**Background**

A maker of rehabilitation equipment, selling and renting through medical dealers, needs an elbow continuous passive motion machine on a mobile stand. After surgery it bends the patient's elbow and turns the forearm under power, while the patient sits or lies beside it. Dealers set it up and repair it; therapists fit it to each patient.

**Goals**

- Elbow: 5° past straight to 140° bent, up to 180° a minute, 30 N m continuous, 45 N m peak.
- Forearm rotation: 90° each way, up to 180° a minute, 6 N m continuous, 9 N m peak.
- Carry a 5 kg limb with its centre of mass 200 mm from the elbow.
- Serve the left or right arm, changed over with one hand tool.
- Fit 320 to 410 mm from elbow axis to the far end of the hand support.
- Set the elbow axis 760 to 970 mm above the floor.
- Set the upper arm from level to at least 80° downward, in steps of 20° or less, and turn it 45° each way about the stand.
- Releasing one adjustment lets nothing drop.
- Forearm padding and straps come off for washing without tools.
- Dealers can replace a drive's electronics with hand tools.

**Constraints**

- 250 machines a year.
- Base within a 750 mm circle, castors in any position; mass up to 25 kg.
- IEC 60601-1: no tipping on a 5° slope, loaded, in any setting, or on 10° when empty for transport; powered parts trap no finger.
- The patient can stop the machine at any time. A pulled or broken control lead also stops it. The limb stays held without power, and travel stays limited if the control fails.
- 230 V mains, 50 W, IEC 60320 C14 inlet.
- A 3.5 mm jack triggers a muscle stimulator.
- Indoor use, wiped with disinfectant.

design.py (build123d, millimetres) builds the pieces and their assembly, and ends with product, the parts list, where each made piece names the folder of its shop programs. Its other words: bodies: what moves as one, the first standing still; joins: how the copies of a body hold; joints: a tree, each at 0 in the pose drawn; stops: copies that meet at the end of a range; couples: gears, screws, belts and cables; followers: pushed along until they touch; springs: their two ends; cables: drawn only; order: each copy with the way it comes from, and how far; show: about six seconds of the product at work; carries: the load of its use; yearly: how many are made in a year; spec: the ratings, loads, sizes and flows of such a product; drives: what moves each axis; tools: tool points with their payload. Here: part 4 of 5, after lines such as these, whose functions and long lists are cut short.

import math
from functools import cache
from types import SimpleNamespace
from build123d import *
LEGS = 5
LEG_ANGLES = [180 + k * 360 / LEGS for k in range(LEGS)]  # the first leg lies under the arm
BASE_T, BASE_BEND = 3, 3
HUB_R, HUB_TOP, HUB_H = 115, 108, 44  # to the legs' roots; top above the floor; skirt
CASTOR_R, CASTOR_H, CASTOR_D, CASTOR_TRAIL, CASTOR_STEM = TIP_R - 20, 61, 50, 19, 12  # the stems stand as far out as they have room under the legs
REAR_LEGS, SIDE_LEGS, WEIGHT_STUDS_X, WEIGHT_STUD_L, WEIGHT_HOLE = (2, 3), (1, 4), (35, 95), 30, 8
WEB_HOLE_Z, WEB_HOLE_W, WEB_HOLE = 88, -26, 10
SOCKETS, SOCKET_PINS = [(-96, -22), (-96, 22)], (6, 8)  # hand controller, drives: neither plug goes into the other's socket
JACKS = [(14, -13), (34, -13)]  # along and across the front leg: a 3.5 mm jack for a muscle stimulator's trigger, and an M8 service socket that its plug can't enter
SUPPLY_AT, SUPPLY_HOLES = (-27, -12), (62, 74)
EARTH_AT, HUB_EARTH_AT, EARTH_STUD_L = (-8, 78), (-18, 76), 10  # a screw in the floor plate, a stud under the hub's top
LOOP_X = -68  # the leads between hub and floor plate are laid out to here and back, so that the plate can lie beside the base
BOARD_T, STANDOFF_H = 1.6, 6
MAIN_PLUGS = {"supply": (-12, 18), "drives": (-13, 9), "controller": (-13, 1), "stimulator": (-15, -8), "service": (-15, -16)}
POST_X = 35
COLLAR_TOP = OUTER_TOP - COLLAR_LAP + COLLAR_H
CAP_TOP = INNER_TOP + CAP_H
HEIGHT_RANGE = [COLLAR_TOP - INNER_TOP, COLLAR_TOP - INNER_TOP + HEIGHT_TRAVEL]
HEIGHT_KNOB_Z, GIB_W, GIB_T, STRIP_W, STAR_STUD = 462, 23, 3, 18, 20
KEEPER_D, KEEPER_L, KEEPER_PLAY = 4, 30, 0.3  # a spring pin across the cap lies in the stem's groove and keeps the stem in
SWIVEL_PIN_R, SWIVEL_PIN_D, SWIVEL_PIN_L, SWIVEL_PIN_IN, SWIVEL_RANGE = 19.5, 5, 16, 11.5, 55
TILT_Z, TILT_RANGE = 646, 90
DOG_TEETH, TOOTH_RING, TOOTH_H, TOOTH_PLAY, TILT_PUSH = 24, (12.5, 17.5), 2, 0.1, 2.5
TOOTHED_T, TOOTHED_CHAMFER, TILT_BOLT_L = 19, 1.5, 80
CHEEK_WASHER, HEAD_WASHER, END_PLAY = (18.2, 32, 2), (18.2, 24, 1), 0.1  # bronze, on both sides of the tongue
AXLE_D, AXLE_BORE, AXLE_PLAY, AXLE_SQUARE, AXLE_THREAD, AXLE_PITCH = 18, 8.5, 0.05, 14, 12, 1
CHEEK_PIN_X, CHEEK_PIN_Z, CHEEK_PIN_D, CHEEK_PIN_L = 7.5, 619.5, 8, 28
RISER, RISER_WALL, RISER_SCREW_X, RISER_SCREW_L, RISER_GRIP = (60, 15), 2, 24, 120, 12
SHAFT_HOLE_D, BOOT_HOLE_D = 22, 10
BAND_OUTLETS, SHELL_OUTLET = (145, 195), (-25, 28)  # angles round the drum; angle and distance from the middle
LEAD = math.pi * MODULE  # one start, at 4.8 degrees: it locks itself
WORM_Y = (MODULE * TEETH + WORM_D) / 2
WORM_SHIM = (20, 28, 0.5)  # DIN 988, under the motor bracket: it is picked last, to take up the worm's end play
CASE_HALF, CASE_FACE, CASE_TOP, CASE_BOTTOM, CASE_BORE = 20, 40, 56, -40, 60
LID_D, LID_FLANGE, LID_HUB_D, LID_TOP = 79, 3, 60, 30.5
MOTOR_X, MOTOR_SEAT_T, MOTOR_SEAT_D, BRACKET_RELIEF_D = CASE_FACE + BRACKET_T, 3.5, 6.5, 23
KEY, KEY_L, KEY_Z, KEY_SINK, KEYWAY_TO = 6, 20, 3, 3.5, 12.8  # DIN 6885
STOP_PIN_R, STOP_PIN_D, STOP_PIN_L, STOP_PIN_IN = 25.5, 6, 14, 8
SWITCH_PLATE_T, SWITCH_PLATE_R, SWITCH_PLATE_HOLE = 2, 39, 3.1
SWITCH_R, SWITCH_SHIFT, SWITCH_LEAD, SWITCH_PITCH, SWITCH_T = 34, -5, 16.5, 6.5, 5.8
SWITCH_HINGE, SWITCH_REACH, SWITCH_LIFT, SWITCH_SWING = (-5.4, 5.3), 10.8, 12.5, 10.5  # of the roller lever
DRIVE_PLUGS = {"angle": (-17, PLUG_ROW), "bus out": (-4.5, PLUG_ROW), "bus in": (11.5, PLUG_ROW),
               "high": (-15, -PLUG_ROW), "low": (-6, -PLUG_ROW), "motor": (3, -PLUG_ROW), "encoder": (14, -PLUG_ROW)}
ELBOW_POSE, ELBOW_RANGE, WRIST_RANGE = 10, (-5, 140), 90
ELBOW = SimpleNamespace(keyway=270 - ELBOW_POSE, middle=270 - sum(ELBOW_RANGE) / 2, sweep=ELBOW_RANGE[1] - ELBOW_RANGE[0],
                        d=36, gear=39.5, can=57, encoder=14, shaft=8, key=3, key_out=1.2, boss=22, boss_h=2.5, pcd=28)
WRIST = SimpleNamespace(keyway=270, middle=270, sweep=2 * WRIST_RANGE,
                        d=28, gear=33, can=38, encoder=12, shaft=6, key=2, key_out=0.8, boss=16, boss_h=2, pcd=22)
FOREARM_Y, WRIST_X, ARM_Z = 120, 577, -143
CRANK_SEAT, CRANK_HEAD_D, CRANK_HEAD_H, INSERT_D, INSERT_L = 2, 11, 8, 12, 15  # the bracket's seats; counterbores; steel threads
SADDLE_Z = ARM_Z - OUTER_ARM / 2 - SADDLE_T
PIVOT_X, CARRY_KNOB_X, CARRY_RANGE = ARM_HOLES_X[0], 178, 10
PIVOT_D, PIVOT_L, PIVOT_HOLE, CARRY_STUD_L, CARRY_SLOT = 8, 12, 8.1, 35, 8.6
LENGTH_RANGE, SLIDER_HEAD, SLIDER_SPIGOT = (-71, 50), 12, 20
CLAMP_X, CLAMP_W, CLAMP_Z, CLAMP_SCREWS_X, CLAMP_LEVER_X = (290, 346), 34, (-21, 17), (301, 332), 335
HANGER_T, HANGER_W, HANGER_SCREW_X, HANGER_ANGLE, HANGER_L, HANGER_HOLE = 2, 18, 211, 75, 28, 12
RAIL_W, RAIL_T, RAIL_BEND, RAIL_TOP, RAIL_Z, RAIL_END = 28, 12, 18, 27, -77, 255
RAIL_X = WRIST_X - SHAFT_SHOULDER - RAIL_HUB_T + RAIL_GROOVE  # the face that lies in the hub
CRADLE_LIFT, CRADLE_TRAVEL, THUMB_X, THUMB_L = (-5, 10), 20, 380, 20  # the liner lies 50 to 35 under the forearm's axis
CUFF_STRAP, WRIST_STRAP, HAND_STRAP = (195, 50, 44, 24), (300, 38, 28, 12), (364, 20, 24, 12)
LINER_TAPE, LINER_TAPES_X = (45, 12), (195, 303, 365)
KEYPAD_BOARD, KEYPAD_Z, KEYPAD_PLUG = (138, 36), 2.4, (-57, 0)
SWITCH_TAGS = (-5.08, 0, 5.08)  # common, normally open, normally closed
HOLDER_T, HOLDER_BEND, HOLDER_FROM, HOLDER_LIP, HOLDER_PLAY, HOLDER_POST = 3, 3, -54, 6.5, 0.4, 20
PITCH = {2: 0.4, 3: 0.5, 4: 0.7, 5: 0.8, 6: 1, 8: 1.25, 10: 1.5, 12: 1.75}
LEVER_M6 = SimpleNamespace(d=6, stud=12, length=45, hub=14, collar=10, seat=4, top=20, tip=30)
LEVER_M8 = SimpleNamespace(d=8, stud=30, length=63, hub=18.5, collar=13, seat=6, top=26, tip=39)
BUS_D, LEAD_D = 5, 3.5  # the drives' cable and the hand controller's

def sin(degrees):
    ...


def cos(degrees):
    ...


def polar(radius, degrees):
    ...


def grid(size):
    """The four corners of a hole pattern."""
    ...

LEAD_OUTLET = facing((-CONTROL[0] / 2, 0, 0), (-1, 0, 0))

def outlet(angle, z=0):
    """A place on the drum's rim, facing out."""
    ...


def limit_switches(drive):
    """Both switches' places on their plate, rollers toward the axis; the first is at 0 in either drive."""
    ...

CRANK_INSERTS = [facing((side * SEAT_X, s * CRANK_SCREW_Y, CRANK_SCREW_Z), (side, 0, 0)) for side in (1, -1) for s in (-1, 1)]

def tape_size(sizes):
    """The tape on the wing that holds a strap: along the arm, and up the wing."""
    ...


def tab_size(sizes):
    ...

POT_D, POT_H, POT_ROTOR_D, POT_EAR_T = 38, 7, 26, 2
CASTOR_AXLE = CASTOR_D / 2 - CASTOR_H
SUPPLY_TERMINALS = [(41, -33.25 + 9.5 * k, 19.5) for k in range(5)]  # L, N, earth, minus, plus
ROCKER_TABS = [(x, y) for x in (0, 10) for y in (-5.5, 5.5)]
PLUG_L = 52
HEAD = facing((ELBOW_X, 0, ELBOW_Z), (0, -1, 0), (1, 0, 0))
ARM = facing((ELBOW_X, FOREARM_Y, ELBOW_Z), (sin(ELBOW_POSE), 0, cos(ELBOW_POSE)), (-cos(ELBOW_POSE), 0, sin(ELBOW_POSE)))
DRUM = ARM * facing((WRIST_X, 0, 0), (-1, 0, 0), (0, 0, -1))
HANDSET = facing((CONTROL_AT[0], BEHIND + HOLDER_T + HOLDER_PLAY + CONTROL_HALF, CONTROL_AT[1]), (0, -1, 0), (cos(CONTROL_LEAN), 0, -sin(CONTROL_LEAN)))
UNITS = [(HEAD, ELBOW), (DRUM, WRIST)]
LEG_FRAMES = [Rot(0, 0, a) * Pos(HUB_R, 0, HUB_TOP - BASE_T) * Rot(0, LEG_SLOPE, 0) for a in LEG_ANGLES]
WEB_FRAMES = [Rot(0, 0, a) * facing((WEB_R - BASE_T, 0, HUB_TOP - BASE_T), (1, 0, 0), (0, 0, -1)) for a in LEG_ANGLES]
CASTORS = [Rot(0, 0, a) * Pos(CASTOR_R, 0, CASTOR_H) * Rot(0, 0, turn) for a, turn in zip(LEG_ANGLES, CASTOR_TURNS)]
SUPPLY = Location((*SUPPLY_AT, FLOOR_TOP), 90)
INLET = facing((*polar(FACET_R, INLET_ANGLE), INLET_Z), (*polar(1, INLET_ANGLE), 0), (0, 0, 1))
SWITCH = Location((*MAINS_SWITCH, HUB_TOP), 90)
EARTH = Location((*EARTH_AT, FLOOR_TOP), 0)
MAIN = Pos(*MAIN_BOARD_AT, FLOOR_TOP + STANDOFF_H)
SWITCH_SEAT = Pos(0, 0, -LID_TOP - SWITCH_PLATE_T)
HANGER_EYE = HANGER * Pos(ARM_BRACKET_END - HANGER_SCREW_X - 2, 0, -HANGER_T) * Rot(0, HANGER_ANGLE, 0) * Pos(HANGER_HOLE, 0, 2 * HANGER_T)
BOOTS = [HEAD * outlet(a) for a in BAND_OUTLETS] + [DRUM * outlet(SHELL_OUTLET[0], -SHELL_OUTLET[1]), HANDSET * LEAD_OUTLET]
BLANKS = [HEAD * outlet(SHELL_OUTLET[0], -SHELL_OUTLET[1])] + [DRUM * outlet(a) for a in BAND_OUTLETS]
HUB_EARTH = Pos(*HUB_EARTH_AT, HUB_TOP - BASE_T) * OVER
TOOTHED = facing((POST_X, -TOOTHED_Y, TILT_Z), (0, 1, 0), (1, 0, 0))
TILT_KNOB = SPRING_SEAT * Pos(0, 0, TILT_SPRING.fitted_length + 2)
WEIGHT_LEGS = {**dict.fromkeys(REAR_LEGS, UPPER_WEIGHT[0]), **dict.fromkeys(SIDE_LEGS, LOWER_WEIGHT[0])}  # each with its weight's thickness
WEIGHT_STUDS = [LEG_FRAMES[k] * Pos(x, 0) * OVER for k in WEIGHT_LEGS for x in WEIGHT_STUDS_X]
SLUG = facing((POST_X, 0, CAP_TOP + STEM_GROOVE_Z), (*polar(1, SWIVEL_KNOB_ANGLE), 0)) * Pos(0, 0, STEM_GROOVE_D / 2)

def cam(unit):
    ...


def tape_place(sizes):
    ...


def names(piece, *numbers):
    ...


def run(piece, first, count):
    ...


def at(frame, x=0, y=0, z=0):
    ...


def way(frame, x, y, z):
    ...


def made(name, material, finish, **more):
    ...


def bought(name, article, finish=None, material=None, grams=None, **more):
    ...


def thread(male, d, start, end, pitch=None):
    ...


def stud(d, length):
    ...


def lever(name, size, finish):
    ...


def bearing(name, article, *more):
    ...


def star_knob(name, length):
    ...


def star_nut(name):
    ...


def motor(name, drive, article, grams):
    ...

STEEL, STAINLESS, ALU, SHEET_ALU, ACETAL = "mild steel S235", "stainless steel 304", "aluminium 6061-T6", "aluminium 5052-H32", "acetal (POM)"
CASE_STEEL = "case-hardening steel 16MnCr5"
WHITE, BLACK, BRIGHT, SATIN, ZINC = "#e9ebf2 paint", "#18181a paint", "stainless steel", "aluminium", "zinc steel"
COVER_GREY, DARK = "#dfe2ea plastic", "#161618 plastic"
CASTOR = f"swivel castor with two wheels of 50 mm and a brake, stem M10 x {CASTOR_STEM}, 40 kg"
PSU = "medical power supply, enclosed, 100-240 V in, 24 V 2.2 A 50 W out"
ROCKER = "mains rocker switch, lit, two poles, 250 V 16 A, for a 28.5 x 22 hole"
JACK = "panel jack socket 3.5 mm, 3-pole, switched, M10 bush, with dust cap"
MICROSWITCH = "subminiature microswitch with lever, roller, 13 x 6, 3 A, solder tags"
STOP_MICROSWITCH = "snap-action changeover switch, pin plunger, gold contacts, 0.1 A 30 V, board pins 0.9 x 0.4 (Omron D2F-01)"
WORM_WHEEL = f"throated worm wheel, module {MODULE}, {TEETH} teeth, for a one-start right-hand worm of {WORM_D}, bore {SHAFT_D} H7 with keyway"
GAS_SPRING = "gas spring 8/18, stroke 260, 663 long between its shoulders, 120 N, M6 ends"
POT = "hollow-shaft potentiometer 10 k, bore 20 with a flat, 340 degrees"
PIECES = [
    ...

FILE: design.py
    made("Fixed cheek", STAINLESS, BRIGHT), made("Toothed cheek", STAINLESS, BRIGHT), made("Tilt axle", "steel C45", ZINC), made("Tilt spring", STAINLESS, BRIGHT),
    made("Head block", ALU, BLACK), made("Riser", "aluminium 6063-T6", SATIN), made("Near rest plate", SHEET_ALU, SATIN),
    made("Far rest plate", SHEET_ALU, SATIN), made("Rest pad", "foam", "black rubber"), made("Controller holder", SHEET_ALU, BLACK),
    made("Controller front", "PA12", "#2c3444 paint"), made("Controller back", "PA12", BLACK), made("Keypad board", "FR4", "green plastic"),
    made("Key mat", "silicone", "#6a7284 rubber"), made("Window", "acrylic", "clear"), made("Bail", STAINLESS, BRIGHT),
    made("Gear case", ALU, SATIN), made("Bearing lid", ALU, SATIN), made("Elbow motor bracket", ALU, SATIN), made("Wrist motor bracket", ALU, SATIN),
    made("Elbow worm", CASE_STEEL, "steel"), made("Wrist worm", CASE_STEEL, "steel"),
    made("Elbow shaft", STAINLESS, BRIGHT), made("Wrist shaft", "aluminium 7075-T6", SATIN),
    made("Stop arm", "steel C45", "steel"), made("Switch plate", SHEET_ALU, SATIN), made("Limit cam", ALU, SATIN),
    made("Drive board", "FR4", "green plastic"), made("Wrist board", "FR4", "green plastic"),
    made("Drive band", "ABS", "#14161e plastic"), made("Front shell", "ABS", COVER_GREY), made("Back shell", "ABS", COVER_GREY),
    made("Hub lever", STAINLESS, BRIGHT), made("Crank", ALU, BLACK), made("Arm bracket", SHEET_ALU, BLACK), made("Cable hanger", STAINLESS, BRIGHT),
    made("Saddle", STAINLESS, BRIGHT), made("Outer arm", STAINLESS, BRIGHT), made("Arm clamp", ALU, BLACK), made("Arm bush", ACETAL, DARK),
    made("Clamp pad", "brass C360", "brass"), made("Inner arm", STAINLESS, BRIGHT), made("Arm slider", ACETAL, "white plastic"), made("Upright", STAINLESS, BRIGHT),
    made("Rail hub", "aluminium 7075-T6", BLACK), made("Rail", SHEET_ALU, SATIN), made("Cradle slide", ALU, BLACK), made("Cradle shell", SHEET_ALU, BLACK),
    made("Cradle liner", "foam", "black rubber"), made("Cuff strap", "fabric", "black fabric"), made("Wrist strap", "fabric", "black fabric"),
    made("Hand strap", "fabric", "black fabric"), made("Glide strip", ACETAL, "white plastic"),
    # units
    bought("Castor stem", CASTOR, ZINC, "steel", 23.3, threads=[thread(True, 10, (0, 0, 0), (0, 0, CASTOR_STEM))]),
    bought("Castor hood", CASTOR, DARK, "PA6", 30.6), bought("Castor wheel", CASTOR, DARK, "PA6", 17.3),
    bought("Power supply", PSU, SATIN, "aluminium", 230, threads=[thread(False, 3, (x, y, 0), (x, y, 3.5)) for x, y in grid(SUPPLY_HOLES[::-1])]),
    bought("Terminal cover", PSU, "clear", "PC", 1.5),
    bought("Mains inlet", "IEC appliance inlet C14, 10 A, with two fuses T 1 A (one in each lead), snap-in, 3 mm panel", DARK, "PA6", 17),
    bought("Mains switch", ROCKER, DARK, "PA6", 11.2), bought("Mains rocker", ROCKER, "#7a1830 plastic", "PC", 3.8),
    *[bought(name, f"GX aviation connector, 16 mm panel socket, {pins} pins, 125 V, 5 A", "nickel", "zinc", 11, threads=[thread(True, 16, (0, 0, 0), (0, 0, 11.1), 1)])
      for name, pins in zip(("Controller socket", "Drive socket"), SOCKET_PINS)],
    bought("Socket nut", "panel nut M16 x 1", "nickel", "brass", threads=[thread(False, 16, (0, 0, 0), (0, 0, 2), 1)]),
    *[bought(name, f"GX16 cable plug, {pins} pins, moulded boot", finish, "PVC", 22, threads=[thread(False, 16, (0, 0, 5.5), (0, 0, 11.5), 1)])
      for name, finish, pins in zip(("Controller plug", "Drive plug"), (DARK, "#b8bcc4 plastic"), SOCKET_PINS)],
    bought("Jack socket", JACK, DARK, "PA6", 4, threads=[thread(True, 10, (0, 0, 0), (0, 0, -9), 0.75)]),
    bought("Service socket", "circular connector M8 A, 3 pins, panel, front mount, 60 V, 3 A", "nickel", "brass", 6,
           threads=[thread(True, 10, (0, 0, 0), (0, 0, -12), 0.75), thread(False, 8, (0, 0, -4), (0, 0, 3), 1)]),
    bought("Service cap", "screw cap for an M8 panel socket", DARK, "PA6", threads=[thread(True, 8, (0, 0, 3), (0, 0, -2), 1)]),
    bought("Jack nut", "panel nut M10 x 0.75", "nickel", "brass", threads=[thread(False, 10, (0, 0, 0), (0, 0, 2.5), 0.75)]),
    bought("Earth tag", "crimp ring terminal M4", "tin", "copper"),
    bought("Board standoff", f"hex standoff M3 x {STANDOFF_H}, male-female", "nickel", "brass",
           threads=[stud(3, 5), thread(False, 3, (0, 0, STANDOFF_H), (0, 0, 1.2))]),
    bought("Holder standoff", f"hex standoff M4 x {HOLDER_POST}, male-female", ZINC, "steel",
           threads=[stud(4, 8), thread(False, 4, (0, 0, HOLDER_POST), (0, 0, HOLDER_POST - 10))]),
    bought("Web grommet", f"rubber grommet, hole {WEB_HOLE}, panel {BASE_T}", "black rubber", "rubber"),
    bought("Hanger grommet", f"split rubber grommet, hole 10, panel {HANGER_T}", "black rubber", "rubber"),
    *[bought(name, f"strain-relief boot moulded on {d} mm cable, hole {BOOT_HOLE_D}", "black rubber", "TPE") for name, d in (("Cable boot", BUS_D), ("Lead boot", LEAD_D))],
    bought("Blanking plug", f"blanking plug, hole {BOOT_HOLE_D}", DARK, "LDPE"), bought("Shaft hole plug", "blanking plug, hole 22", COVER_GREY, "LDPE"),
    bought("Outer arm plug", "tube end plug or cap, plug for tube 25 x 25 x 1-2", DARK, "LDPE"),
    bought("Inner arm plug", "tube end plug or cap, plug for tube 20 x 20 x 1-2", DARK, "LDPE"),
    star_knob("Star knob", STAR_STUD), star_nut("Tilt knob"), star_nut("Carry knob"),
    lever("Rail lever", LEVER_M8, "#8c9096 paint"), lever("Arm lever", LEVER_M6, "black paint"),
    bought("Thumb screw", f"knurled thumb screw M6 x {THUMB_L}, DIN 464", "blackened steel", "steel", threads=[stud(6, THUMB_L)]),
    bought("Gas spring tube", GAS_SPRING, BLACK, "steel", 170, threads=[thread(True, 6, (0, 0, 0), (0, 0, 8))]),
    bought("Gas spring rod", GAS_SPRING, "chrome", "steel", 110, threads=[stud(6, 8)]),
    *[bought(name, f"thrust washer {AXLE_D} x {outside} x {t}, bronze", "bronze", "phosphor bronze")
      for name, (_, outside, t) in (("Thrust washer", HEAD_WASHER), ("Cheek washer", CHEEK_WASHER))],
    # at its rated 30 N m the elbow's flanks bear 380 MPa, of the 520 that this bronze allows
    bought("Elbow wheel", WORM_WHEEL + ", bronze CuSn12Ni2", "bronze", "phosphor bronze"), bought("Wrist wheel", WORM_WHEEL + ", acetal", "white plastic", ACETAL),
    motor("Elbow motor", ELBOW, "planetary gear motor 36 mm 24 V 3000 rpm 139:1 21 rpm 3 N m encoder, keyed shaft", 409),
    motor("Wrist motor", WRIST, "planetary gear motor 28 mm 24 V 3000 rpm 139:1 21 rpm 0.6 N m encoder, keyed shaft", 190),
    bearing("Output bearing", "BEARING 6004"),
    bearing("Far bearing", "angular contact ball bearing 7000, 10 x 26 x 8", "steel", "bearing steel 100Cr6"),
    bearing("Near bearing", "angular contact ball bearing 7902, 15 x 28 x 7", "steel", "bearing steel 100Cr6"),
    bought("Shaft seal", "radial shaft seal 20 x 28 x 4, NBR", "black rubber", "rubber NBR"),
    bought("Potentiometer", POT, "#2a4a8a plastic", "PBT-GF30", 10), bought("Potentiometer rotor", POT, "white plastic", "acetal (POM)", 2),
    bought("Limit switch", MICROSWITCH, DARK, "PBT-GF30", 0.5), bought("Limit switch lever", MICROSWITCH, BRIGHT, "stainless spring steel 301", 0.2),
    bought("Display", "OLED display module 0.96 inch, 128 x 64, I2C, 5 V", DARK, "glass", 4),
    bought("Stop switch", STOP_MICROSWITCH, DARK, "PBT-GF30", 0.5), bought("Stop switch plunger", STOP_MICROSWITCH, "red plastic", "PBT-GF30", 0.01),
    *[bought(f"{name} hook {what}", "{} hook tape {} x {}, for loop webbing".format(kind, *size(sizes)), "black fabric", "PA6")
      for name, sizes in (("Cuff", CUFF_STRAP), ("Wrist", WRIST_STRAP), ("Hand", HAND_STRAP))
      for what, kind, size in (("tape", "self-adhesive", tape_size), ("tab", "sew-on", tab_size))],
    bought("Liner hook tape", "self-adhesive hook tape {} x {}, for loop cloth".format(*LINER_TAPE), "black fabric", "PA6"),
    # standard parts; the screws inside the drives, the hub screws, the inserts, the weights' nuts, the castors' stems, the tilt's bolt and nut, the pivot screw
    # and the carry stud go in with medium thread lock; the four screws that are undone to change sides don't
    bought("Pivot screw", f"shoulder screw {PIVOT_D} x {PIVOT_L}, M6, ISO 7379, 12.9", "blackened steel", "steel", 11.9, threads=[thread(True, 6, (0, 0, -2.6), (0, 0, -11))]),
    bought("Tilt bolt", f"slotted pan head screw M8 x {TILT_BOLT_L}, ISO 1580, threaded to the head", ZINC, "steel", threads=[stud(8, TILT_BOLT_L)]),
    bought("Earth stud", f"weld stud M4 x {EARTH_STUD_L}, ISO 13918 PT, steel 4.8, copper plated", "copper", STEEL,
           threads=[thread(True, 4, (0, 0, 2), (0, 0, EARTH_STUD_L))]),
    bought("Weld stud", f"weld stud M6 x {WEIGHT_STUD_L}, ISO 13918 PT, steel 4.8, copper plated", "copper", STEEL,
           threads=[thread(True, 6, (0, 0, 2), (0, 0, WEIGHT_STUD_L))]),
    bought("Thread insert", f"solid thread insert M8 in M{INSERT_D} x {INSERT_L}, steel, precoated with thread lock", ZINC, "steel",
           threads=[stud(INSERT_D, INSERT_L), thread(False, 8, (0, 0, 0), (0, 0, -INSERT_L))]),
    bought("Weight washer", "ISO7089 M6"), bought("Weight nut", "ISO4032 M6"), bought("Axle washer", f"ISO7089 M{AXLE_THREAD}"),
    bought("Axle nut", f"ISO4035 M{AXLE_THREAD}x{AXLE_PITCH}"), bought("Carry stud", f"ISO4026 M8x{CARRY_STUD_L}"),
    bought("Worm shim", "shim ring {} x {} x {}, steel, DIN 988".format(*WORM_SHIM), "steel", "steel"), bought("Switch nut", "ISO4032 M2"),
    bought("Keeper pin", f"spring pin ISO 8752 {KEEPER_D} x {KEEPER_L}", "blackened steel", "spring steel"),
    bought("Key", f"parallel key DIN 6885 B {KEY} x {KEY} x {KEY_L}", "steel", "steel"), bought("Shim ring", "shim ring DIN 988 20 x 26 x 1", "steel", "steel"),
    bought("Spring pin", "spring pin ISO 8752 4 x 24", "blackened steel", "spring steel"),
    *[bought(name, "large washer DIN 9021 8.4 x 24 x 2", BRIGHT, "steel") for name in ("Hub washer", "Tilt washer")],
    bought("Thumb washer", "large washer DIN 9021 6.4 x 18 x 1.6", BRIGHT, "steel"),
    bought("Clamp washer", "ISO7089 M8"), bought("Pivot washer", "ISO7089 M8"),
    bought("Weld nut", "ISO4032 M6"), bought("Earth nut", "ISO4032 M4"), bought("Toothed washer", "serrated lock washer DIN 6798 A 4.3", ZINC, "spring steel"),
    *[bought(name, f"hardened dowel pin {d} m6 x {length}, steel, ISO 8734", "steel", "bearing steel 100Cr6")
      for name, d, length in (("Swivel stop pin", SWIVEL_PIN_D, SWIVEL_PIN_L), ("Stop pin", STOP_PIN_D, STOP_PIN_L))],
    bought("Cheek dowel", f"ISO2338 {CHEEK_PIN_D}x{CHEEK_PIN_L}"), bought("Cam set screw", "ISO4026 M3x6"),
    *[bought(name, "ISO4762 " + size) for name, size in (
        ("Post screw", "M8x12"), ("Riser screw", f"M6x{RISER_SCREW_L}"), ("Lid screw", "M4x12"), ("Bracket screw", "M4x16"), ("Crank screw", "M6x12"),
        ("Shell screw", "M3x8"), ("Length stop screw", "M4x12"))],
    *[bought(name, "ISO7380 " + size) for name, size in (
        ("Floor screw", "M6x12"), ("Earth screw", "M4x8"), ("Height stop screw", "M5x16"), ("Rest screw", "M5x16"), ("Holder screw", "M4x8"),
        ("Sensor screw", "M3x8"), ("Hub screw", "M8x16"), ("Motor screw", "M3x8"), ("Arm bracket screw", "M8x25"), ("Hanger screw", "M5x10"),
        ("Clamp screw", "M4x6"), ("Upright screw", "M6x20"), ("Cradle screw", "M4x12"), ("Collar screw", "M4x16"))],
    bought("Supply screw", "ISO7045 M3x6"), bought("Board screw", "ISO7045 M3x5"), bought("Switch screw", "ISO7045 M2x10"),
    bought("Controller screw", "TAPPING 2.9x9.5"), bought("Tail screw", "TAPPING 2.9x9.5"),
]


def unit_copies(k):
    """The copies of drive k (0: elbow, 1: wrist), by what they do."""
    own = lambda piece: f"{('Elbow', 'Wrist')[k]} {piece}-1"
    share = lambda piece, count=1, before=0: run(piece, before + 1 + k * count, count)
    one = lambda piece: share(piece)[0]
    circuit = ("Drive board-1", "Wrist board-1")[k]
    return SimpleNamespace(
        own=own, share=share, one=one, board=circuit,
        fixed=[own("motor bracket"), own("motor"), circuit, *map(one, ("Gear case", "Far bearing outer", "Near bearing outer", "Worm shim", "Potentiometer",
                                                                     "Switch plate", "Drive band", "Front shell", "Back shell")),
               *[copy for piece, count in (("Bearing lid", 2), ("Lid screw", 8), ("Output bearing outer", 2), ("Shaft seal", 2), ("Stop pin", 2),
                                           ("Bracket screw", 4), ("Motor screw", 4), ("Sensor screw", 4), ("Limit switch", 2),
                                           ("Switch screw", 4), ("Switch nut", 4), ("Shell screw", 6), ("Tail screw", 2)) for copy in share(piece, count)],
               *share("Board standoff", 4, 4), *share("Board screw", 4, 4)],
        worm=[own("worm"), own("motor shaft"), *map(one, ("Far bearing inner", "Near bearing inner"))],
        output=[own("shaft"), own("wheel"), *share("Output bearing inner", 2),
                *map(one, ("Key", "Stop arm", "Shim ring", "Potentiometer rotor", "Limit cam", "Cam set screw"))])


ELBOW_SET, WRIST_SET = unit_copies(0), unit_copies(1)
STRAPS = ["Cuff strap-1", "Wrist strap-1", "Hand strap-1"]
TAPES = ["Cuff hook tape-1", "Wrist hook tape-1", "Hand hook tape-1"]
HOOK_TABS = ["Cuff hook tab-1", "Wrist hook tab-1", "Hand hook tab-1"]
LINER_TAPES = run("Liner hook tape", 1, len(LINER_TAPES_X))
LEG_COPIES = ["Front leg-1", *run("Leg", 1, LEGS - 1)]

BODIES = {
    "base": ["Hub-1"],
    **{f"castor {k + 1}": [f"Castor hood-{k + 1}"] for k in range(LEGS)},
    **{f"wheel {k + 1}": [f"Castor wheel-{k + 1}"] for k in range(2 * LEGS)},
    "post": ["Inner post-1", "Post shoe-1", "Post cap-1", *run("Spring pin", 1, 4), "Gas spring tube-1", "Swivel stop pin-1",
             "Keeper pin-1", "Clamp slug-1", "Star knob-2", "Star knob stud-2"],
    "stem": ["Swivel stem-1", *run("Cheek dowel", 1, 2), "Fixed cheek-1", "Tilt axle-1", "Thrust washer-1", "Cheek washer-1",
             "Axle washer-1", "Axle nut-1", "Tilt spring-1"],
    "toothed cheek": ["Toothed cheek-1", "Tilt bolt-1"],
    "tilt knob": ["Tilt knob-1", "Tilt knob bush-1", "Tilt washer-1"],
    "head": ["Head block-1", "Riser-1", *run("Riser screw", 1, 2), "Near rest plate-1", "Far rest plate-1", *run("Rest screw", 1, 4), *run("Rest pad", 1, 2),
             *run("Holder standoff", 1, 2), "Controller holder-1", *run("Holder screw", 1, 2), "Controller front-1", "Controller back-1", "Keypad board-1",
             "Display-1", "Stop switch-1", "Stop switch plunger-1", "Key mat-1", "Window-1", "Bail-1", *run("Controller screw", 1, 4), *ELBOW_SET.fixed,
             *run("Cable boot", 1, 2), "Lead boot-1", "Blanking plug-1"],
    "elbow worm": ELBOW_SET.worm,
    "crank": ["Crank-1", *ELBOW_SET.output, *run("Hub lever", 1, 2), *run("Hub washer", 1, 2), *run("Hub screw", 1, 2), *run("Crank screw", 1, 2),
              *run("Thread insert", 1, 4), "Arm bracket-1", *run("Arm bracket screw", 1, 2), "Cable hanger-1", "Hanger screw-1", "Hanger grommet-1"],
    "arm": ["Outer arm-1", "Saddle-1", "Pivot screw-1", "Pivot washer-1", "Carry stud-1", "Carry knob-1", "Carry knob bush-1", "Clamp washer-1",
            "Outer arm plug-1", "Arm clamp-1", "Arm bush-1", "Clamp pad-1", *run("Clamp screw", 1, 4), "Arm lever stud-1", "Arm lever-1"],
    "drum": ["Inner arm-1", "Arm slider-1", "Length stop screw-1", "Inner arm plug-1", "Upright-1", *run("Upright screw", 1, 2), *WRIST_SET.fixed,
             "Cable boot-3", *names("Blanking plug", 2, 3), "Shaft hole plug-1"],
    "wrist worm": WRIST_SET.worm,
    "rail hub": ["Rail hub-1", *WRIST_SET.output, "Clamp washer-2", "Rail lever stud-1", "Rail lever-1"],
    **{f"switch lever {n}": [f"Limit switch lever-{n}"] for n in range(1, 5)},
    "rail": ["Rail-1"],
    "cradle": ["Cradle slide-1", "Thumb washer-1", "Thumb screw-1", "Cradle shell-1", *run("Cradle screw", 1, 2), "Cradle liner-1", *STRAPS, *TAPES,
               *HOOK_TABS, *LINER_TAPES],
}


def unit_joins(copies):
    one, own, share = copies.one, copies.own, copies.share
    lids = share("Bearing lid", 2)
    return [*[[seal, lid, "press"] for seal, lid in zip(share("Shaft seal", 2), lids)],
            *[[ring, own("shaft"), "press"] for ring in share("Output bearing inner", 2)], *[[pin, lids[0], "press"] for pin in share("Stop pin", 2)],
            [one("Far bearing outer"), one("Gear case"), "press"], [one("Near bearing inner"), own("worm"), "press"], [one("Potentiometer rotor"), own("shaft"), "press"]]


JOINS = [
    *[[leg, "Hub-1", "weld"] for leg in LEG_COPIES], *[[web, "Hub-1", "weld"] for web in run("Leg web", 1, LEGS)],
    *[[plate, leg, "weld"] for plate, leg in zip(run("Castor plate", 1, LEGS), LEG_COPIES)],
    *[[nut, web, "weld"] for nut, web in zip(run("Weld nut", 1, LEGS), run("Leg web", 1, LEGS))],
    *[[f"Weld stud-{2 * n + m}", LEG_COPIES[k], "weld"] for n, k in enumerate(WEIGHT_LEGS) for m in (1, 2)],
    ["Earth stud-1", "Hub-1", "weld"], ["Post foot-1", "Outer post-1", "weld"], ["Clamp strip-1", "Outer post-1", "weld"], ["Outer post-1", "Hub-1", "weld"],
    ["Mains inlet-1", "Hub-1", "snap"], ["Mains switch-1", "Hub-1", "snap"], ["Web grommet-1", "Leg web-1", "snap"], ["Hanger grommet-1", "Cable hanger-1", "snap"],
    *[[pin, "Inner post-1", "press"] for pin in run("Spring pin", 1, 4)], *[[pin, "Post cap-1", "press"] for pin in ("Swivel stop pin-1", "Keeper pin-1")],
    *[[pin, piece, "press"] for pin in run("Cheek dowel", 1, 2) for piece in ("Swivel stem-1", "Fixed cheek-1")], ["Fixed cheek-1", "Swivel stem-1", "weld"],
    ["Rest pad-1", "Near rest plate-1", "glue"], ["Rest pad-2", "Far rest plate-1", "glue"],
    ["Window-1", "Controller front-1", "glue"], ["Bail-1", "Controller back-1", "glue"], *[[part, "Keypad board-1", "solder"] for part in ("Display-1", "Stop switch-1")],
    ["Controller back-1", "Controller holder-1", "rests"],
    *unit_joins(ELBOW_SET), *unit_joins(WRIST_SET),
    *[[a, b, "snap"] for a, b in (("Cable boot-1", "Drive band-1"), ("Cable boot-2", "Drive band-1"), ("Cable boot-3", "Back shell-2"), ("Blanking plug-1", "Back shell-1"),
                                  ("Blanking plug-2", "Drive band-2"), ("Blanking plug-3", "Drive band-2"), ("Shaft hole plug-1", "Back shell-2"))],
    *[[insert, "Crank-1", "glue"] for insert in run("Thread insert", 1, len(CRANK_INSERTS))],  # by their coat of thread lock
    ["Saddle-1", "Outer arm-1", "weld"], ["Upright-1", "Inner arm-1", "weld"],
    ["Outer arm plug-1", "Outer arm-1", "press"], ["Inner arm plug-1", "Inner arm-1", "press"],
    # only the hook tapes stay on the shell: the liner lies in it, and the straps are tied round it
    *[[tape, "Cradle shell-1", "glue"] for tape in (*TAPES, *LINER_TAPES)], ["Cradle liner-1", "Cradle shell-1", "rests"],
    *[[strap, "Cradle shell-1", "tie"] for strap in STRAPS], *[[tab, strap, "sew"] for tab, strap in zip(HOOK_TABS, STRAPS)],
]


def joint(name, kind, on, moves, point, axis, span=None, **more):
    return {"name": name, "type": kind, "on": on, "moves": moves, "at": point, "axis": axis, **({"range": span} if span else {}), **more}


WORLD, UP, DOWN = Location(), [0, 0, 1], [0, 0, -1]
KNOB_OUT = 360 * TILT_PUSH / PITCH[8]
JOINTS = [
    *[joint(f"castor {k + 1}", "hinge", "base", f"castor {k + 1}", at(place), UP) for k, place in enumerate(CASTORS)],
    *[joint(f"wheel {2 * k + n}", "hinge", f"castor {k + 1}", f"wheel {2 * k + n}", at(place, CASTOR_TRAIL, 0, CASTOR_AXLE), way(place, 0, 1, 0))
      for k, place in enumerate(CASTORS) for n in (1, 2)],
    joint("height", "slide", "base", "post", [POST_X, 0, COLLAR_TOP], UP, HEIGHT_RANGE, holds_by=["Clamp gib-1", "Inner post-1"]),
    joint("swivel", "hinge", "post", "stem", [POST_X, 0, CAP_TOP], UP, [-SWIVEL_RANGE, SWIVEL_RANGE], holds_by=["Clamp slug-1", "Swivel stem-1"]),
    joint("tilt teeth", "slide", "stem", "toothed cheek", at(TOOTHED), [0, -1, 0], [0, TILT_PUSH], after={"tilt knob": KNOB_OUT}),
    joint("tilt knob", "screw", "toothed cheek", "tilt knob", at(TILT_KNOB), [0, 1, 0], [0, 360 * 10], pitch=PITCH[8], comes_out=True),
    joint("tilt", "hinge", "stem", "head", [POST_X, 0, TILT_Z], [0, -1, 0], [0, TILT_RANGE],
          after={"elbow": 80, "tilt knob": KNOB_OUT, "tilt teeth": TILT_PUSH}, holds_by=["Toothed cheek-1", "Head block-1"]),
    joint("elbow", "hinge", "head", "crank", at(HEAD), [0, 1, 0], [end - ELBOW_POSE for end in ELBOW_RANGE]),
    joint("elbow worm", "hinge", "head", "elbow worm", at(HEAD, 0, WORM_Y), way(HEAD, 1, 0, 0)),
    joint("carrying angle", "hinge", "crank", "arm", at(ARM, PIVOT_X, 0, SADDLE_Z), way(ARM, 0, 0, 1), [-CARRY_RANGE, CARRY_RANGE],
          holds_by=["Saddle-1", "Arm bracket-1"]),
    joint("forearm length", "slide", "arm", "drum", at(ARM, CLAMP_LEVER_X, 0, ARM_Z), way(ARM, 1, 0, 0), list(LENGTH_RANGE), holds_by=["Clamp pad-1", "Inner arm-1"]),
    joint("wrist", "hinge", "drum", "rail hub", at(DRUM), way(DRUM, 0, 0, 1), [-WRIST_RANGE, WRIST_RANGE]),
    joint("wrist worm", "hinge", "drum", "wrist worm", at(DRUM, 0, WORM_Y), way(DRUM, 1, 0, 0)),
    joint("cradle height", "slide", "rail hub", "rail", at(ARM, RAIL_X), way(ARM, 0, 0, 1), list(CRADLE_LIFT), holds_by=["Clamp washer-2", "Rail-1"]),
    joint("cradle slide", "slide", "rail", "cradle", at(ARM, THUMB_X, 0, RAIL_Z + RAIL_T), way(ARM, 1, 0, 0), [0, CRADLE_TRAVEL], holds_by=["Thumb washer-1", "Rail-1"]),
    *[joint(f"limit switch {n}", "hinge", body, f"switch lever {n}", at(place, *SWITCH_HINGE, -SWITCH_T / 2), way(place, 0, 0, -1), [0, SWITCH_SWING])
      for n, (body, place) in enumerate(((body, frame * SWITCH_SEAT * place) for body, (frame, drive) in zip(("head", "drum"), UNITS) for place in limit_switches(drive)), 1)],
]
STOPS = [{"joint": name, "at": end, "between": list(pair)} for name, end, *pair in (
    ("height", HEIGHT_RANGE[0], "Post cap-1", "Post collar-1"), ("height", HEIGHT_RANGE[1], "Post shoe-1", "Height stop screw-1"),
    *[("swivel", s * SWIVEL_RANGE, "Swivel stem-1", "Swivel stop pin-1") for s in (-1, 1)],
    ("tilt teeth", 0, "Toothed cheek-1", "Head block-1"), ("tilt teeth", TILT_PUSH, "Tilt washer-1", "Tilt axle-1"),
    *[("tilt", end, "Head block-1", "Swivel stem-1") for end in (0, TILT_RANGE)],
    *[("carrying angle", s * CARRY_RANGE, "Carry stud-1", "Arm bracket-1") for s in (-1, 1)],
    *[("forearm length", end, "Length stop screw-1", "Outer arm-1") for end in LENGTH_RANGE],
    *[("cradle height", end, "Rail-1", "Rail lever stud-1") for end in CRADLE_LIFT],
    *[("cradle slide", end, "Thumb screw-1", "Rail-1") for end in (0, CRADLE_TRAVEL)])]


# ---- Order of assembly

def put(copies, side=None, travel=40, **more):
    return {"put": [copies] if isinstance(copies, str) else list(copies), **({"from": side, "travel": travel} if side else {}), **more}


def group(name, *steps):
    return {"group": name, "steps": list(steps)}


def outward(place):
    return way(place, 0, 0, 1)


def unit_order(name, frame, copies, drive, boots):
    """A drive is built on the bench. Its leads' plugs pass the boots' holes end first, and are plugged in while the front shell is still off."""
    one, own, share = copies.one, copies.own, copies.share
    front, back, tail, nose, below = (way(frame, *v) for v in ((0, 0, 1), (0, 0, -1), (1, 0, 0), (-1, 0, 0), (0, -1, 0)))
    rings = lambda piece, n=0, count=1: [share(piece + ring, count)[n] for ring in (" outer", " inner")]
    half = lambda piece, count, n: share(piece, 2 * count)[n * count:(n + 1) * count]
    lids = [f"@{name} pinned lid", half("Bearing lid", 1, 1)]
    close = lambda n, side, shell: [put(one(shell), side, 50), put(half("Shell screw", 3, n) + half("Tail screw", 1, n), side, 35)]
    return [
        group(f"{name} worm", put(own("worm")), put(rings("Near bearing"), tail, 15)),
        group(f"{name} motor", put(own("motor bracket")), put([own("motor"), own("motor shaft")], tail, 100), put(share("Motor screw", 4), nose, 20),
              put(one("Worm shim"), nose, 20)),
        group(f"{name} keyed shaft", put(own("shaft")), put(one("Key"), way(frame, *polar(1, drive.keyway), 0), 10)),
        group(f"{name} shaft", put(f"@{name} keyed shaft"), put(own("wheel"), front, 65), put(one("Stop arm"), front, 65), put(one("Shim ring"), front, 65),
              *[put(rings("Output bearing", n, 2), side, 40) for n, side in enumerate((front, back))]),  # pressed on by a sleeve on the inner ring
        group(f"{name} pinned lid", put(half("Bearing lid", 1, 0)), put(share("Stop pin", 2), back, 15)),
        group(f"{name} switches", put(one("Switch plate")),
              *[put(pair, back, 10) for pair in zip(share("Limit switch", 2), share("Limit switch lever", 2))],
              put(share("Switch screw", 4), back, 12), put(share("Switch nut", 4), front, 5)),
        group(f"{name} drive", put(one("Gear case")), put(rings("Far bearing"), tail, 75), put(f"@{name} shaft", front, 75),
              *[step for n, side in enumerate((front, back))  # a lid slides over its bearing by hand; the seal goes in last
                for step in (put(lids[n], side, 50), put(half("Lid screw", 4, n), side, 20), put(half("Shaft seal", 1, n), side, 30))],
              put(f"@{name} worm", tail, 70, lead=round(LEAD, 4), at=at(frame, 0, WORM_Y)),  # it screws itself through the wheel
              put(f"@{name} motor", tail, 20), put(share("Bracket screw", 4), tail, 20),
              put([one("Potentiometer"), one("Potentiometer rotor")], front, 25), put(half("Sensor screw", 2, 0), front, 15),
              put(f"@{name} switches", back, 25), put(half("Sensor screw", 2, 1), back, 15),
              put(one("Limit cam"), back, 20), put(one("Cam set screw"), way(cam((frame, drive)), -1, 0, 0), 10),
              put(share("Board standoff", 4, 4), below, 15), put(copies.board, below, 15), put(share("Board screw", 4, 4), below, 12),
              put(one("Drive band"), front, 65), *close(1, back, "Back shell"),
              *[put(f"Cable boot-{k + 1}", outward(BOOTS[k]), 10) for k in boots], *close(0, front, "Front shell"))]


X, Y, NOT_Y = [1, 0, 0], [0, 1, 0], [0, -1, 0]
ARM_OUT, ARM_IN, ARM_UP, ARM_DOWN = (way(ARM, *v) for v in ((1, 0, 0), (-1, 0, 0), (0, 0, 1), (0, 0, -1)))
FACE, BACK, FAR_WING = way(HANDSET, 0, 0, 1), way(HANDSET, 0, 0, -1), outward(tape_place(CUFF_STRAP))
ORDER = [
    put("Hub-1"),
    *[put(leg, [*polar(1, angle), 0]) for leg, angle in zip(LEG_COPIES, LEG_ANGLES)],
    *[step for n in range(1, LEGS + 1) for step in (group(f"web {n}", put(f"Leg web-{n}"), put(f"Weld nut-{n}", UP, 10)), put(f"@web {n}", DOWN, 60))],
    put("Earth stud-1", DOWN, 45), put(run("Castor plate", 1, LEGS), DOWN, 30),
    *[put(run("Weld stud", 2 * n + 1, 2), outward(WEIGHT_STUDS[2 * n]), 45) for n in range(len(WEIGHT_LEGS))],
    group("outer post", put("Outer post-1"), put("Post foot-1", DOWN, 20), put("Clamp strip-1", Y, 10)), put("@outer post", UP, 50),
    *[put(copies, outward(WEIGHT_STUDS[2 * n]), 45) for n, ballast in enumerate(run("Upper weight", 1, 2) + run("Lower weight", 1, 2))
      for copies in (ballast, run("Weight washer", 2 * n + 1, 2), run("Weight nut", 2 * n + 1, 2))],
    *[put([f"Castor stem-{k + 1}", f"Castor hood-{k + 1}", *run("Castor wheel", 2 * k + 1, 2)], DOWN, 30) for k in range(LEGS)],

    put("Web grommet-1", X, 10), put("Mains inlet-1", outward(INLET)), put(["Mains switch-1", "Mains rocker-1"], UP),
    put(["Controller socket-1", "Drive socket-1"], DOWN, 60), put(run("Socket nut", 1, 2), UP, 15),
    put(["Jack socket-1", "Service socket-1"], outward(LEG_FRAMES[0]), 20), put(run("Jack nut", 1, 2), way(LEG_FRAMES[0], 0, 0, -1), 45),
    put("Service cap-1", outward(LEG_FRAMES[0]), 10),
    group("floor", put("Floor plate-1"), put(["Power supply-1", "Terminal cover-1"], UP, 10), put(run("Supply screw", 1, 4), DOWN, 18),
          put(run("Board standoff", 1, 4), UP, 10), put("Main board-1", UP, 35), put(run("Board screw", 1, 4), UP, 30),
          put("Earth tag-1", UP, 10), put("Toothed washer-1", UP, 10), put("Earth screw-1", UP, 10)),
    # the floor plate lies beside the upturned base while the earth link and the supply's leads are made fast
    *[put(copy, DOWN, 45) for copy in ("Earth tag-2", "Toothed washer-2", "Earth nut-1")],
    put("@floor", DOWN, 50), put(run("Floor screw", 1, LEGS), DOWN, 30), put(run("Post screw", 1, 2), DOWN, 25),
    group("inner post", put("Inner post-1"), put("Post shoe-1", DOWN, 25), put(run("Spring pin", 3, 2), X, 35)),
    put("@inner post", UP, 330), put("Height stop screw-1", Y, 20), put("Clamp gib-1", UP, 120), put("Glide strip-1", UP, 120),
    put("Post collar-1", UP, 80), put("Collar screw-1", UP, 20),
    # the gas spring is screwed into the foot, and the cap on to it, before the inner post is raised to the cap and pinned
    put(["Star knob-1", "Star knob stud-1"], Y, 25), put(["Gas spring tube-1", "Gas spring rod-1"], UP, 530),
    put("Post cap-1", UP, 50), put(run("Spring pin", 1, 2), X, 35), put("Swivel stop pin-1", UP, 15),
    group("stem", put("Swivel stem-1"), put(run("Cheek dowel", 1, 2), Y, 35), put("Fixed cheek-1", Y, 20)),
    put("@stem", UP, 45), put("Keeper pin-1", X, 40), put("Clamp slug-1", outward(SLUG), 20), put(["Star knob-2", "Star knob stud-2"], outward(SLUG), 15),
    *unit_order("elbow", HEAD, ELBOW_SET, ELBOW, (0, 1)),
    group("head", put("Head block-1"), put("Riser-1", UP, 10), put("@elbow drive", UP, 80), put(run("Riser screw", 1, 2), DOWN, 150),
          put("Blanking plug-1", outward(BLANKS[0]), 10),
          put(run("Holder standoff", 1, 2), Y, 15), put("Controller holder-1", Y, 20), put(run("Holder screw", 1, 2), Y, 12),
          *[step for n, side in ((1, NOT_Y), (2, Y)) for piece in ("Hub lever", "Hub washer", "Hub screw") for step in [put(f"{piece}-{n}", side, 25)]]),
    put("@head", UP, 40), put("Cheek washer-1", X, 45), put("Thrust washer-1", NOT_Y, 10), put("Tilt axle-1", NOT_Y, 55),
    put("Axle washer-1", Y, 25), put("Axle nut-1", Y, 25),
    group("toothed cheek", put("Toothed cheek-1"), put("Tilt bolt-1", NOT_Y, 85)), put("@toothed cheek", NOT_Y, 80),
    put("Tilt spring-1", Y, 30), put("Tilt washer-1", Y, 20), put(["Tilt knob-1", "Tilt knob bush-1"], Y, 20),
    group("crank", put("Crank-1"), put(run("Thread insert", 1, 2), ARM_OUT, 20), put(run("Thread insert", 3, 2), ARM_IN, 20)),
    put("@crank", Y, 15), put(run("Crank screw", 1, 2), Y, 22), put("Arm bracket-1", ARM_OUT, 15), put(run("Arm bracket screw", 1, 2), ARM_OUT, 30),
    put("Cable hanger-1", ARM_DOWN, 10), put("Hanger screw-1", ARM_DOWN, 12), put("Hanger grommet-1", outward(HANGER_EYE), 10),
    *unit_order("wrist", DRUM, WRIST_SET, WRIST, (2,)),
    group("arm clamp", put("Arm bush-1"), put("Clamp pad-1", ARM_DOWN, 10), put("Arm clamp-1", ARM_IN, 60)),
    group("inner arm", put("Inner arm-1"), put("Upright-1", ARM_UP, 10), put("Inner arm plug-1", ARM_OUT, 15), put("@arm clamp", ARM_IN, 160),
          put("Arm slider-1", ARM_IN, 25)),
    group("arm", put("Outer arm-1"), put("Saddle-1", ARM_DOWN, 10), put("Carry stud-1", ARM_DOWN, 15), put("Outer arm plug-1", ARM_IN, 15),
          put("@inner arm", ARM_OUT, 145),
          put(names("Clamp screw", 1, 3), Y, 10), put(names("Clamp screw", 2, 4), NOT_Y, 10), put("Length stop screw-1", Y, 15),
          put(["Arm lever stud-1", "Arm lever-1"], ARM_DOWN, 15)),
    put("@arm", ARM_UP, 30), put("Pivot washer-1", ARM_DOWN, 10), put("Pivot screw-1", ARM_DOWN, 25),
    put("Clamp washer-1", ARM_DOWN, 20), put(["Carry knob-1", "Carry knob bush-1"], ARM_DOWN, 20),
    put("@wrist drive", way(DRUM, 0, 1, 0), 20), put(run("Upright screw", 1, 2), way(DRUM, 0, -1, 0), 25),
    *[put(f"Blanking plug-{k + 1}", outward(BLANKS[k]), 10) for k in (1, 2)], put("Shaft hole plug-1", ARM_OUT, 10),
    put("Rail hub-1", ARM_IN, 15), put("Rail-1", ARM_IN, 15), put("Clamp washer-2", ARM_IN, 10), put(["Rail lever stud-1", "Rail lever-1"], ARM_IN, 35),
    put("Cradle slide-1", ARM_UP, 15), put("Thumb washer-1", ARM_DOWN, 10), put("Thumb screw-1", ARM_DOWN, 25), put("Cradle shell-1", ARM_UP, 15), put(run("Cradle screw", 1, 2), ARM_UP, 70),
    put(LINER_TAPES, ARM_UP, 70), put(TAPES, FAR_WING, 10), put("Cradle liner-1", ARM_UP, 70),
    put(STRAPS, in_place="wound"), put(HOOK_TABS, in_place="wound"),  # each tab comes sewn to its strap
    put("Near rest plate-1", NOT_Y, 15), put(names("Rest screw", 1, 2), NOT_Y, 15), put("Far rest plate-1", Y, 15), put(names("Rest screw", 3, 4), Y, 15),
    put(run("Rest pad", 1, 2), UP, 15),
    group("keypad", put("Keypad board-1"), put("Display-1", FACE, 10), put(["Stop switch-1", "Stop switch plunger-1"], FACE, 10)),
    group("controller", put("Controller front-1"), put("Window-1", FACE, 5), put("Key mat-1", BACK, 20), put("@keypad", BACK, 20), put("Lead boot-1", BACK, 15),
          put("Controller back-1", BACK, 15), put(run("Controller screw", 1, 4), BACK, 25), put("Bail-1", way(HANDSET, 0, 1, 0), 15)),
    put("@controller", way(HANDSET, 0, 1, 0), 40), put(["Controller plug-1", "Drive plug-1"], UP, 20),
]


# ---- Cables

PLUG_H = 8  # a JST PH plug in its socket, from the pins to where the wires leave it
SIDE_PLUG_Y = CASE_BOTTOM - STANDOFF_H - BOARD_T - 2.5  # the middle of a side-entry plug


def on(body, frame, *points):
    return [(body, Vector(at(frame, *point))) for point in points]


def cable(d, colour, *runs):
    """A smooth cable through its points: at each it heads between the way it came and the way it goes on."""
    points = [point for part in runs for point in part]
    steps = [(b - a).normalized() for (_, a), (_, b) in zip(points, points[1:])]
    headings = [steps[0], *[(a + b).normalized() for a, b in zip(steps, steps[1:])], steps[-1]]
    return {"d": d, "finish": colour + " rubber", "through": [[body, [round(v, 2) for v in point], [round(v, 3) for v in heading]]
                                                              for (body, point), heading in zip(points, headings)]}


def twin(d, body, frame, points, first, apart, last):
    """Two cores side by side; first, apart and last: half the way from one to the other at the start, on the way and at the end."""
    shifts = [first, *[apart] * (len(points) - 2), last]
    return [cable(d, colour, on(body, frame, *[Vector(point) + Vector(shift) * s for point, shift in zip(points, shifts)]))
            for colour, s in (("red", 1), ("white", -1))]


def base_wire(d, colour, *runs):
    return cable(d, colour, *[on("base", frame, *points) for frame, *points in runs])


def service_loop(z):
    return [(-20, 55, z), (LOOP_X + 13, 55, z), (LOOP_X, 63, z), (LOOP_X, 77, z), (LOOP_X + 13, 84, z), (-38, 76, z), (-22, 65, z)]


def arc(radius, start, end, z):
    count = max(1, round(abs(end - start) / 25))
    return [(*polar(radius, start + (end - start) * k / count), z) for k in range(count + 1)]


def drive_plug(name):
    """The last two points of a lead: it comes straight into its plug."""
    x, z = DRIVE_PLUGS[name]
    return [(x, SIDE_PLUG_Y, z + math.copysign(PLUG_H + out, z)) for out in (3.5, 0)]


def main_plug(name, shift=0):
    x, y = MAIN_PLUGS[name]
    return MAIN, (x + shift, y, BOARD_T + PLUG_H), (x + shift, y, BOARD_T + PLUG_H + 3)


def switch_wires(body, frame, place, turn, path):
    """From a limit switch's common and normally closed tags round the plate; turn: the way round that they take."""
    return [cable(1, colour, on(body, frame * SWITCH_SEAT * place, (tag, -5, -SWITCH_T / 2), (tag + 1.5 * turn, -7, -SWITCH_T / 2)),
                  on(body, frame, *[Vector(point) + Vector(0, 0, 0.7 * s) for point in path[:-2]], *[Vector(point) + Vector(s, 0, 0) for point in path[-2:]]))
            for colour, tag, s in (("red", SWITCH_TAGS[0], 1), ("white", SWITCH_TAGS[2], -1))]


def drive_wires(body, frame, drive):
    """Motor, encoder, potentiometer and the two limit switches, each to its plug on the drive's board."""
    back, plug_y, switch_z = MOTOR_X + drive.gear + drive.can + drive.encoder + 2.2, WORM_Y - 0.2 * drive.d, -LID_TOP - SWITCH_PLATE_T - SWITCH_T / 2
    tail = [(back, plug_y, 7.5), (back - 2, plug_y - 1.5, 12), (back - 14, 21.2, 15.5), (back - 30, 20.3, 16.5), (70, 20.3, 16.5), (59, 19.3, 16.5),
            (53.5, 11, 16), (53, -4, 12), (52.6, -16, 6), (50.3, -28, 4)]
    (low, high), ring, second = limit_switches(drive), SWITCH_PLATE_R + 2.6, drive.sweep + 2 * SWITCH_LEAD
    return [*[core for d, *run in (
        (1.4, [*[(x, y, -z) for x, y, z in tail], (42, -39, -8), (33, -46, -18), (26, -49, -30), (18, -53, -37), (8, -52.5, -37.5), *drive_plug("motor")],
         (0, 1.6, 0), (0, 0.5, -0.7), (1, 0, 0)),
        (1.2, [*tail, (42, -39, 2), (33, -45, -10), (28, -45, -24), (23, -45.5, -34), (17, -47.5, -37), *drive_plug("encoder")], (0, 1.6, 0), (0, 0.5, 0.7), (3, 0, 0)),
        (1, [(-POT_D / 2 - 5, 0, LID_TOP + 3), (-30, -2, LID_TOP + 3), (-33, -14, 33), (-27, -31, 33), (-19, -45, 36), *drive_plug("angle")],
         (0, 2.5, 0), (0.5, 0, 0.7), (2, 0, 0))) for core in twin(d, body, frame, *run)],
        *switch_wires(body, frame, low, -1, [*arc(ring, -26, -80, switch_z), (-3, -45.5, -37), *drive_plug("low")]),
        *switch_wires(body, frame, high, 1, [*arc(ring, second + 10, 238, switch_z), (-16.5, -44.5, -37), *drive_plug("high")])]


BOOT_IN, BOOT_OUT = (0, 0, -4.8), (0, 0, 24)
COIL_AT, COIL_R, COIL_Z, COIL_PITCH = (6, 40), 6, (640, 360), 10
COIL = [(COIL_AT[0] + COIL_R * cos(90 * k), COIL_AT[1] + COIL_R * sin(90 * k), COIL_Z[0] - k * COIL_PITCH / 4)
        for k in range(4 * (COIL_Z[0] - COIL_Z[1]) // COIL_PITCH + 1)]
PLUGS = [Pos(*place, HUB_TOP - BASE_T) for place in SOCKETS]
TABS = [(x, y, -26) for x, y in ROCKER_TABS]
LIVE, NEUTRAL, EARTH_TERMINAL, MINUS, PLUS = ((SUPPLY, (x, y, z), (x + 12, y, z)) for x, y, z in SUPPLY_TERMINALS)

# Electrics
#   mains 230 V 0.3 A: inlet with a fuse in each lead -> two-pole switch -> supply; earth from the inlet to a stud of its own on the hub, a screw on the floor plate,
#     and the supply; the earth link and the supply's two mains leads are 300 mm long or more, and the main board's leads unplug
#   24 V 2.2 A: supply -> main board (2 A fuse, 5 V for its logic); its relay switches the motor rail
#   stop: the relay's coil is fed through the hand controller's lead and the normally closed contact of the stop key's microswitch; key, pulled plug, broken core
#     or the watchdog drop the relay without any program, and it holds itself, so that it stays off until start is pressed
#   six-core bus (24 V logic, 24 V motor rail, two returns, RS-485, biased on the main board): main board -> eight-pin socket -> elbow's board -> wrist's board
#   elbow motor (0.8 A peak) and wrist motor (0.18 A peak): each on the H-bridge of its own board, which chops at 0.89 A and at 0.18 A and reads the encoder (5 V)
#     and the potentiometer; it reverses when the current departs either way from what it learnt on the first stroke; the worms hold the arm, so there are no brakes
#   two limit switches of each axis: normally closed, in the motor's leads; a diode across each lets the motor back off
#   hand controller (24 V, RS-485, stop line): coiled lead -> six-pin socket -> main board
#   jack: a floating trigger for a muscle stimulator; capped M8 socket: the bus for service, through 100 ohms in each line; neither carries a supply
#   each board's controller is programmed on the bench, through six ISP pads on the board's underside
CABLES = [
    base_wire(2.2, "brown", (INLET, (-7, 3, -32), (-7, 6, -39)), (WORLD, (48, 66, 73), (82, 40, 72), (90.5, 19, 73)), (SWITCH, (10, 5.5, -31), TABS[3])),
    base_wire(2.2, "blue", (INLET, (7, 3, -32), (7, 6, -39)), (WORLD, (50, 70, 84), (88, 42, 76), (100.5, 19, 73)), (SWITCH, (10, -5.5, -31), TABS[2])),
    base_wire(2.2, "brown", LIVE, (WORLD, (3, 49, 79), *service_loop(76), (8, 56, 74), (50, 42, 78), (72, 16, 74), (82, 2, 72)), (SWITCH, (0, 6, -31), TABS[1])),
    base_wire(2.2, "blue", NEUTRAL, (WORLD, (-7, 50, 88), *service_loop(84), (8, 56, 85), (52, 46, 84), (68, 10, 76), (80, -12, 72), (98, -8, 72)), (SWITCH, (0, -5.5, -31), TABS[0])),
    base_wire(2.2, "#7fb030", (INLET, (0, 7, -32), (0, 7, -38)), (WORLD, (27, 68, 82), (20, 66, 92)), (HUB_EARTH, (29, 3, 5), (22, 1, 3), (16, 0.5, 3))),
    base_wire(2.2, "#7fb030", (HUB_EARTH, (16, -0.5, 3), (22, -2, 4)), (WORLD, (10, 88, 99), (0, 99, 99), (-25, 98, 99), (-52, 89, 99), (LOOP_X, 76, 99), (LOOP_X, 62, 98),
                                                                       (-55, 56, 97), (-38, 62, 96), (-34, 75, 95), (-46, 83, 94), (-59, 74, 93), (-54, 61, 92), (-34, 60, 91),
                                                                       (-16, 70, 90), (-12, 83, 83), (-4, 90, 77), (6, 89, 73), (14, 85, 69.5)), (EARTH, (22, 1, 2.5), (16, 0, 2))),
    base_wire(2.2, "#7fb030", EARTH_TERMINAL, (WORLD, (-10, 53, 82), (0, 63, 79), (12, 67, 73), (19, 73, 70), (14, 77, 68)), (EARTH, (16, 0.5, 2.5))),
    *[base_wire(1.8, colour, main_plug("supply", shift), (WORLD, (24 + shift, -44, 94), (12, -38 - shift, 100.5), (x + 6, 0, 100.5), (x + 1, 40, 100.5), (x, 47, 93)),
                (SUPPLY, *terminal[:0:-1])) for colour, terminal, x, shift in (("black", MINUS, -22.25, 1.25), ("red", PLUS, -31.75, -1.25))],
    base_wire(3.5, "grey", main_plug("drives"), (WORLD, (22, -54, 94), (8, -52, 100.5), (-55, -40, 100.5), (-72, -22, 99), (-78, -4, 88), (-84, 14, 78), (-93, 21, 78)),
              (PLUGS[1], (0, 0, -20), (0, 0, -12))),
    base_wire(3.5, "grey", main_plug("controller"), (WORLD, (19, -66, 90), (-10, -67, 90), (-60, -67, 90), (-80, -55, 84), (-92, -34, 78)), (PLUGS[0], (0, 0, -20), (0, 0, -12))),
    *[base_wire(3, "black", main_plug(name), (WORLD, (16, y, 89), (-5, y, 93), (-58, y + 3, 96), (-76, -50, 97), (-74, 10, 86), (-86, 35, 84), (-103, 27 + n, WEB_HOLE_Z)),
                (WEB_FRAMES[0], (HUB_TOP - BASE_T - WEB_HOLE_Z, WEB_HOLE_W - n, -2), (HUB_TOP - BASE_T - WEB_HOLE_Z, WEB_HOLE_W - n, 6)),
                (LEG_FRAMES[0], (jack[0] - 1, jack[1] - 6, -18), (*jack, tags)))
      for jack, name, y, n, tags in zip(JACKS, ("stimulator", "service"), (-73, -79), (-1.6, 1.6), (-14, -12))],
    # base to elbow drive: a loop hangs over the hub's edge and it bows out behind the post, with slack for the full height, swivel and tilt
    cable(BUS_D, "#a8a8ac", on("base", PLUGS[1], (0, 0, 34), (0, 0, PLUG_L)),
          on("base", WORLD, (-94, 15, 183), (-88, -8, 191), (-83, -39, 171), (-86, -63, 134), (-98, -84, 106), (-115, -99, 85), (-138, -111, 76), (-157, -103, 85),
             (-152, -85, 103), (-135, -69, 121), (-120, -48, 146), (-116, -12, 178), (-114, 45, 206), (-113, 107, 221), (-62, 176, 237), (-15, 213, 296), (-11, 183, 428)),
          on("head", WORLD, (-21, 88, 583), (-12, 45, 656), (-27, 32, 703), (-82, 8, 704), (-130, 0, 718), (-158, 0, 750), (-156, 0, 772)), on("head", BOOTS[1], BOOT_OUT, BOOT_IN)),
    # elbow drive to wrist drive: a loop for the elbow's swing, the hanger, a loop for the forearm's length
    cable(BUS_D, "#d0d0d4", on("head", BOOTS[0], BOOT_IN, BOOT_OUT), on("head", WORLD, (-156, 0, 856), (-193, 0, 831), (-215, 3, 772), (-200, 20, 703)),
          on("crank", WORLD, (-152, 90, 626), (-168, 144, 641), (-205, 150, 672), (-255, 151, 672), (-284, 144, 653), (-295, 126, 646)), on("crank", HANGER_EYE, (0, 0, -12), (0, 0, 8)),
          on("crank", WORLD, (-372, 144, 669), (-436, 142, 646)), on("drum", WORLD, (-510, 120, 638), (-578, 95, 670), (-638, 82, 726), (-668, 72, 778)),
          on("drum", BOOTS[2], (0, 0, 44), BOOT_OUT, BOOT_IN)),
    cable(LEAD_D, "black", on("head", BOOTS[3], BOOT_IN, BOOT_OUT), on("head", WORLD, (22, 39, 871), (11, 35, 854), (9, 35, 822), (7, 44, 794), (-5, 49, 762), (-8, 47, 725), (-2, 42, 680)),
          on("base", WORLD, *COIL, (-9, 12, 333), (-29, 0, 286), (-78, -12, 256), (-104, -22, 228), (-97, -22, 180)), on("base", PLUGS[0], (0, 0, PLUG_L), (0, 0, 34))),
    # the bus's cores, from the boots to the boards
    *[core for body, frame, boot, points in (
        ("head", HEAD, outlet(BAND_OUTLETS[0]), [(-45.5, 29.5, 3), (-50.5, 19, 10), *arc(56.5, 172, 230, 13), (-30, -47, 23), (-25, -50, 33), (-17, -53, 37),
                                                 (-9, -52.5, 37), *drive_plug("bus out")]),
        ("head", HEAD, outlet(BAND_OUTLETS[1]), [(-51.5, -16.5, -1), *arc(55, 208, 230, 1), (-30, -43.5, 14), (-27, -42, 27), (-20, -39, 37), (-4, -41, 37.5),
                                                 (7, -45.5, 37.5), *drive_plug("bus in")]),
        ("drum", DRUM, outlet(SHELL_OUTLET[0], -SHELL_OUTLET[1]), [(48.5, -25.5, -28), (43.5, -35, -26), (36.5, -42.5, -21), (29, -43.5, -2), (27, -45, 20),
                                                                   (23, -47, 33), (16, -48, 37.5), *drive_plug("bus in")]))
      for core in twin(1.6, body, frame, [at(boot, *BOOT_IN), *points], (0, 0, 1), (0.5, 0, 0.8), (3, 0, 0))],
    *twin(1.6, "head", HANDSET, [at(LEAD_OUTLET, *BOOT_IN), (-67.5, 0, -1.2), (-64.5, 0, -6), (-61, 0, -9.5), (-57.5, 0, -8.6), (*KEYPAD_PLUG, KEYPAD_Z - PLUG_H)],
          (0, 0.9, 0), (0, 1, 0), (0, 3, 0)),
    *drive_wires("head", HEAD, ELBOW), *drive_wires("drum", DRUM, WRIST),
]
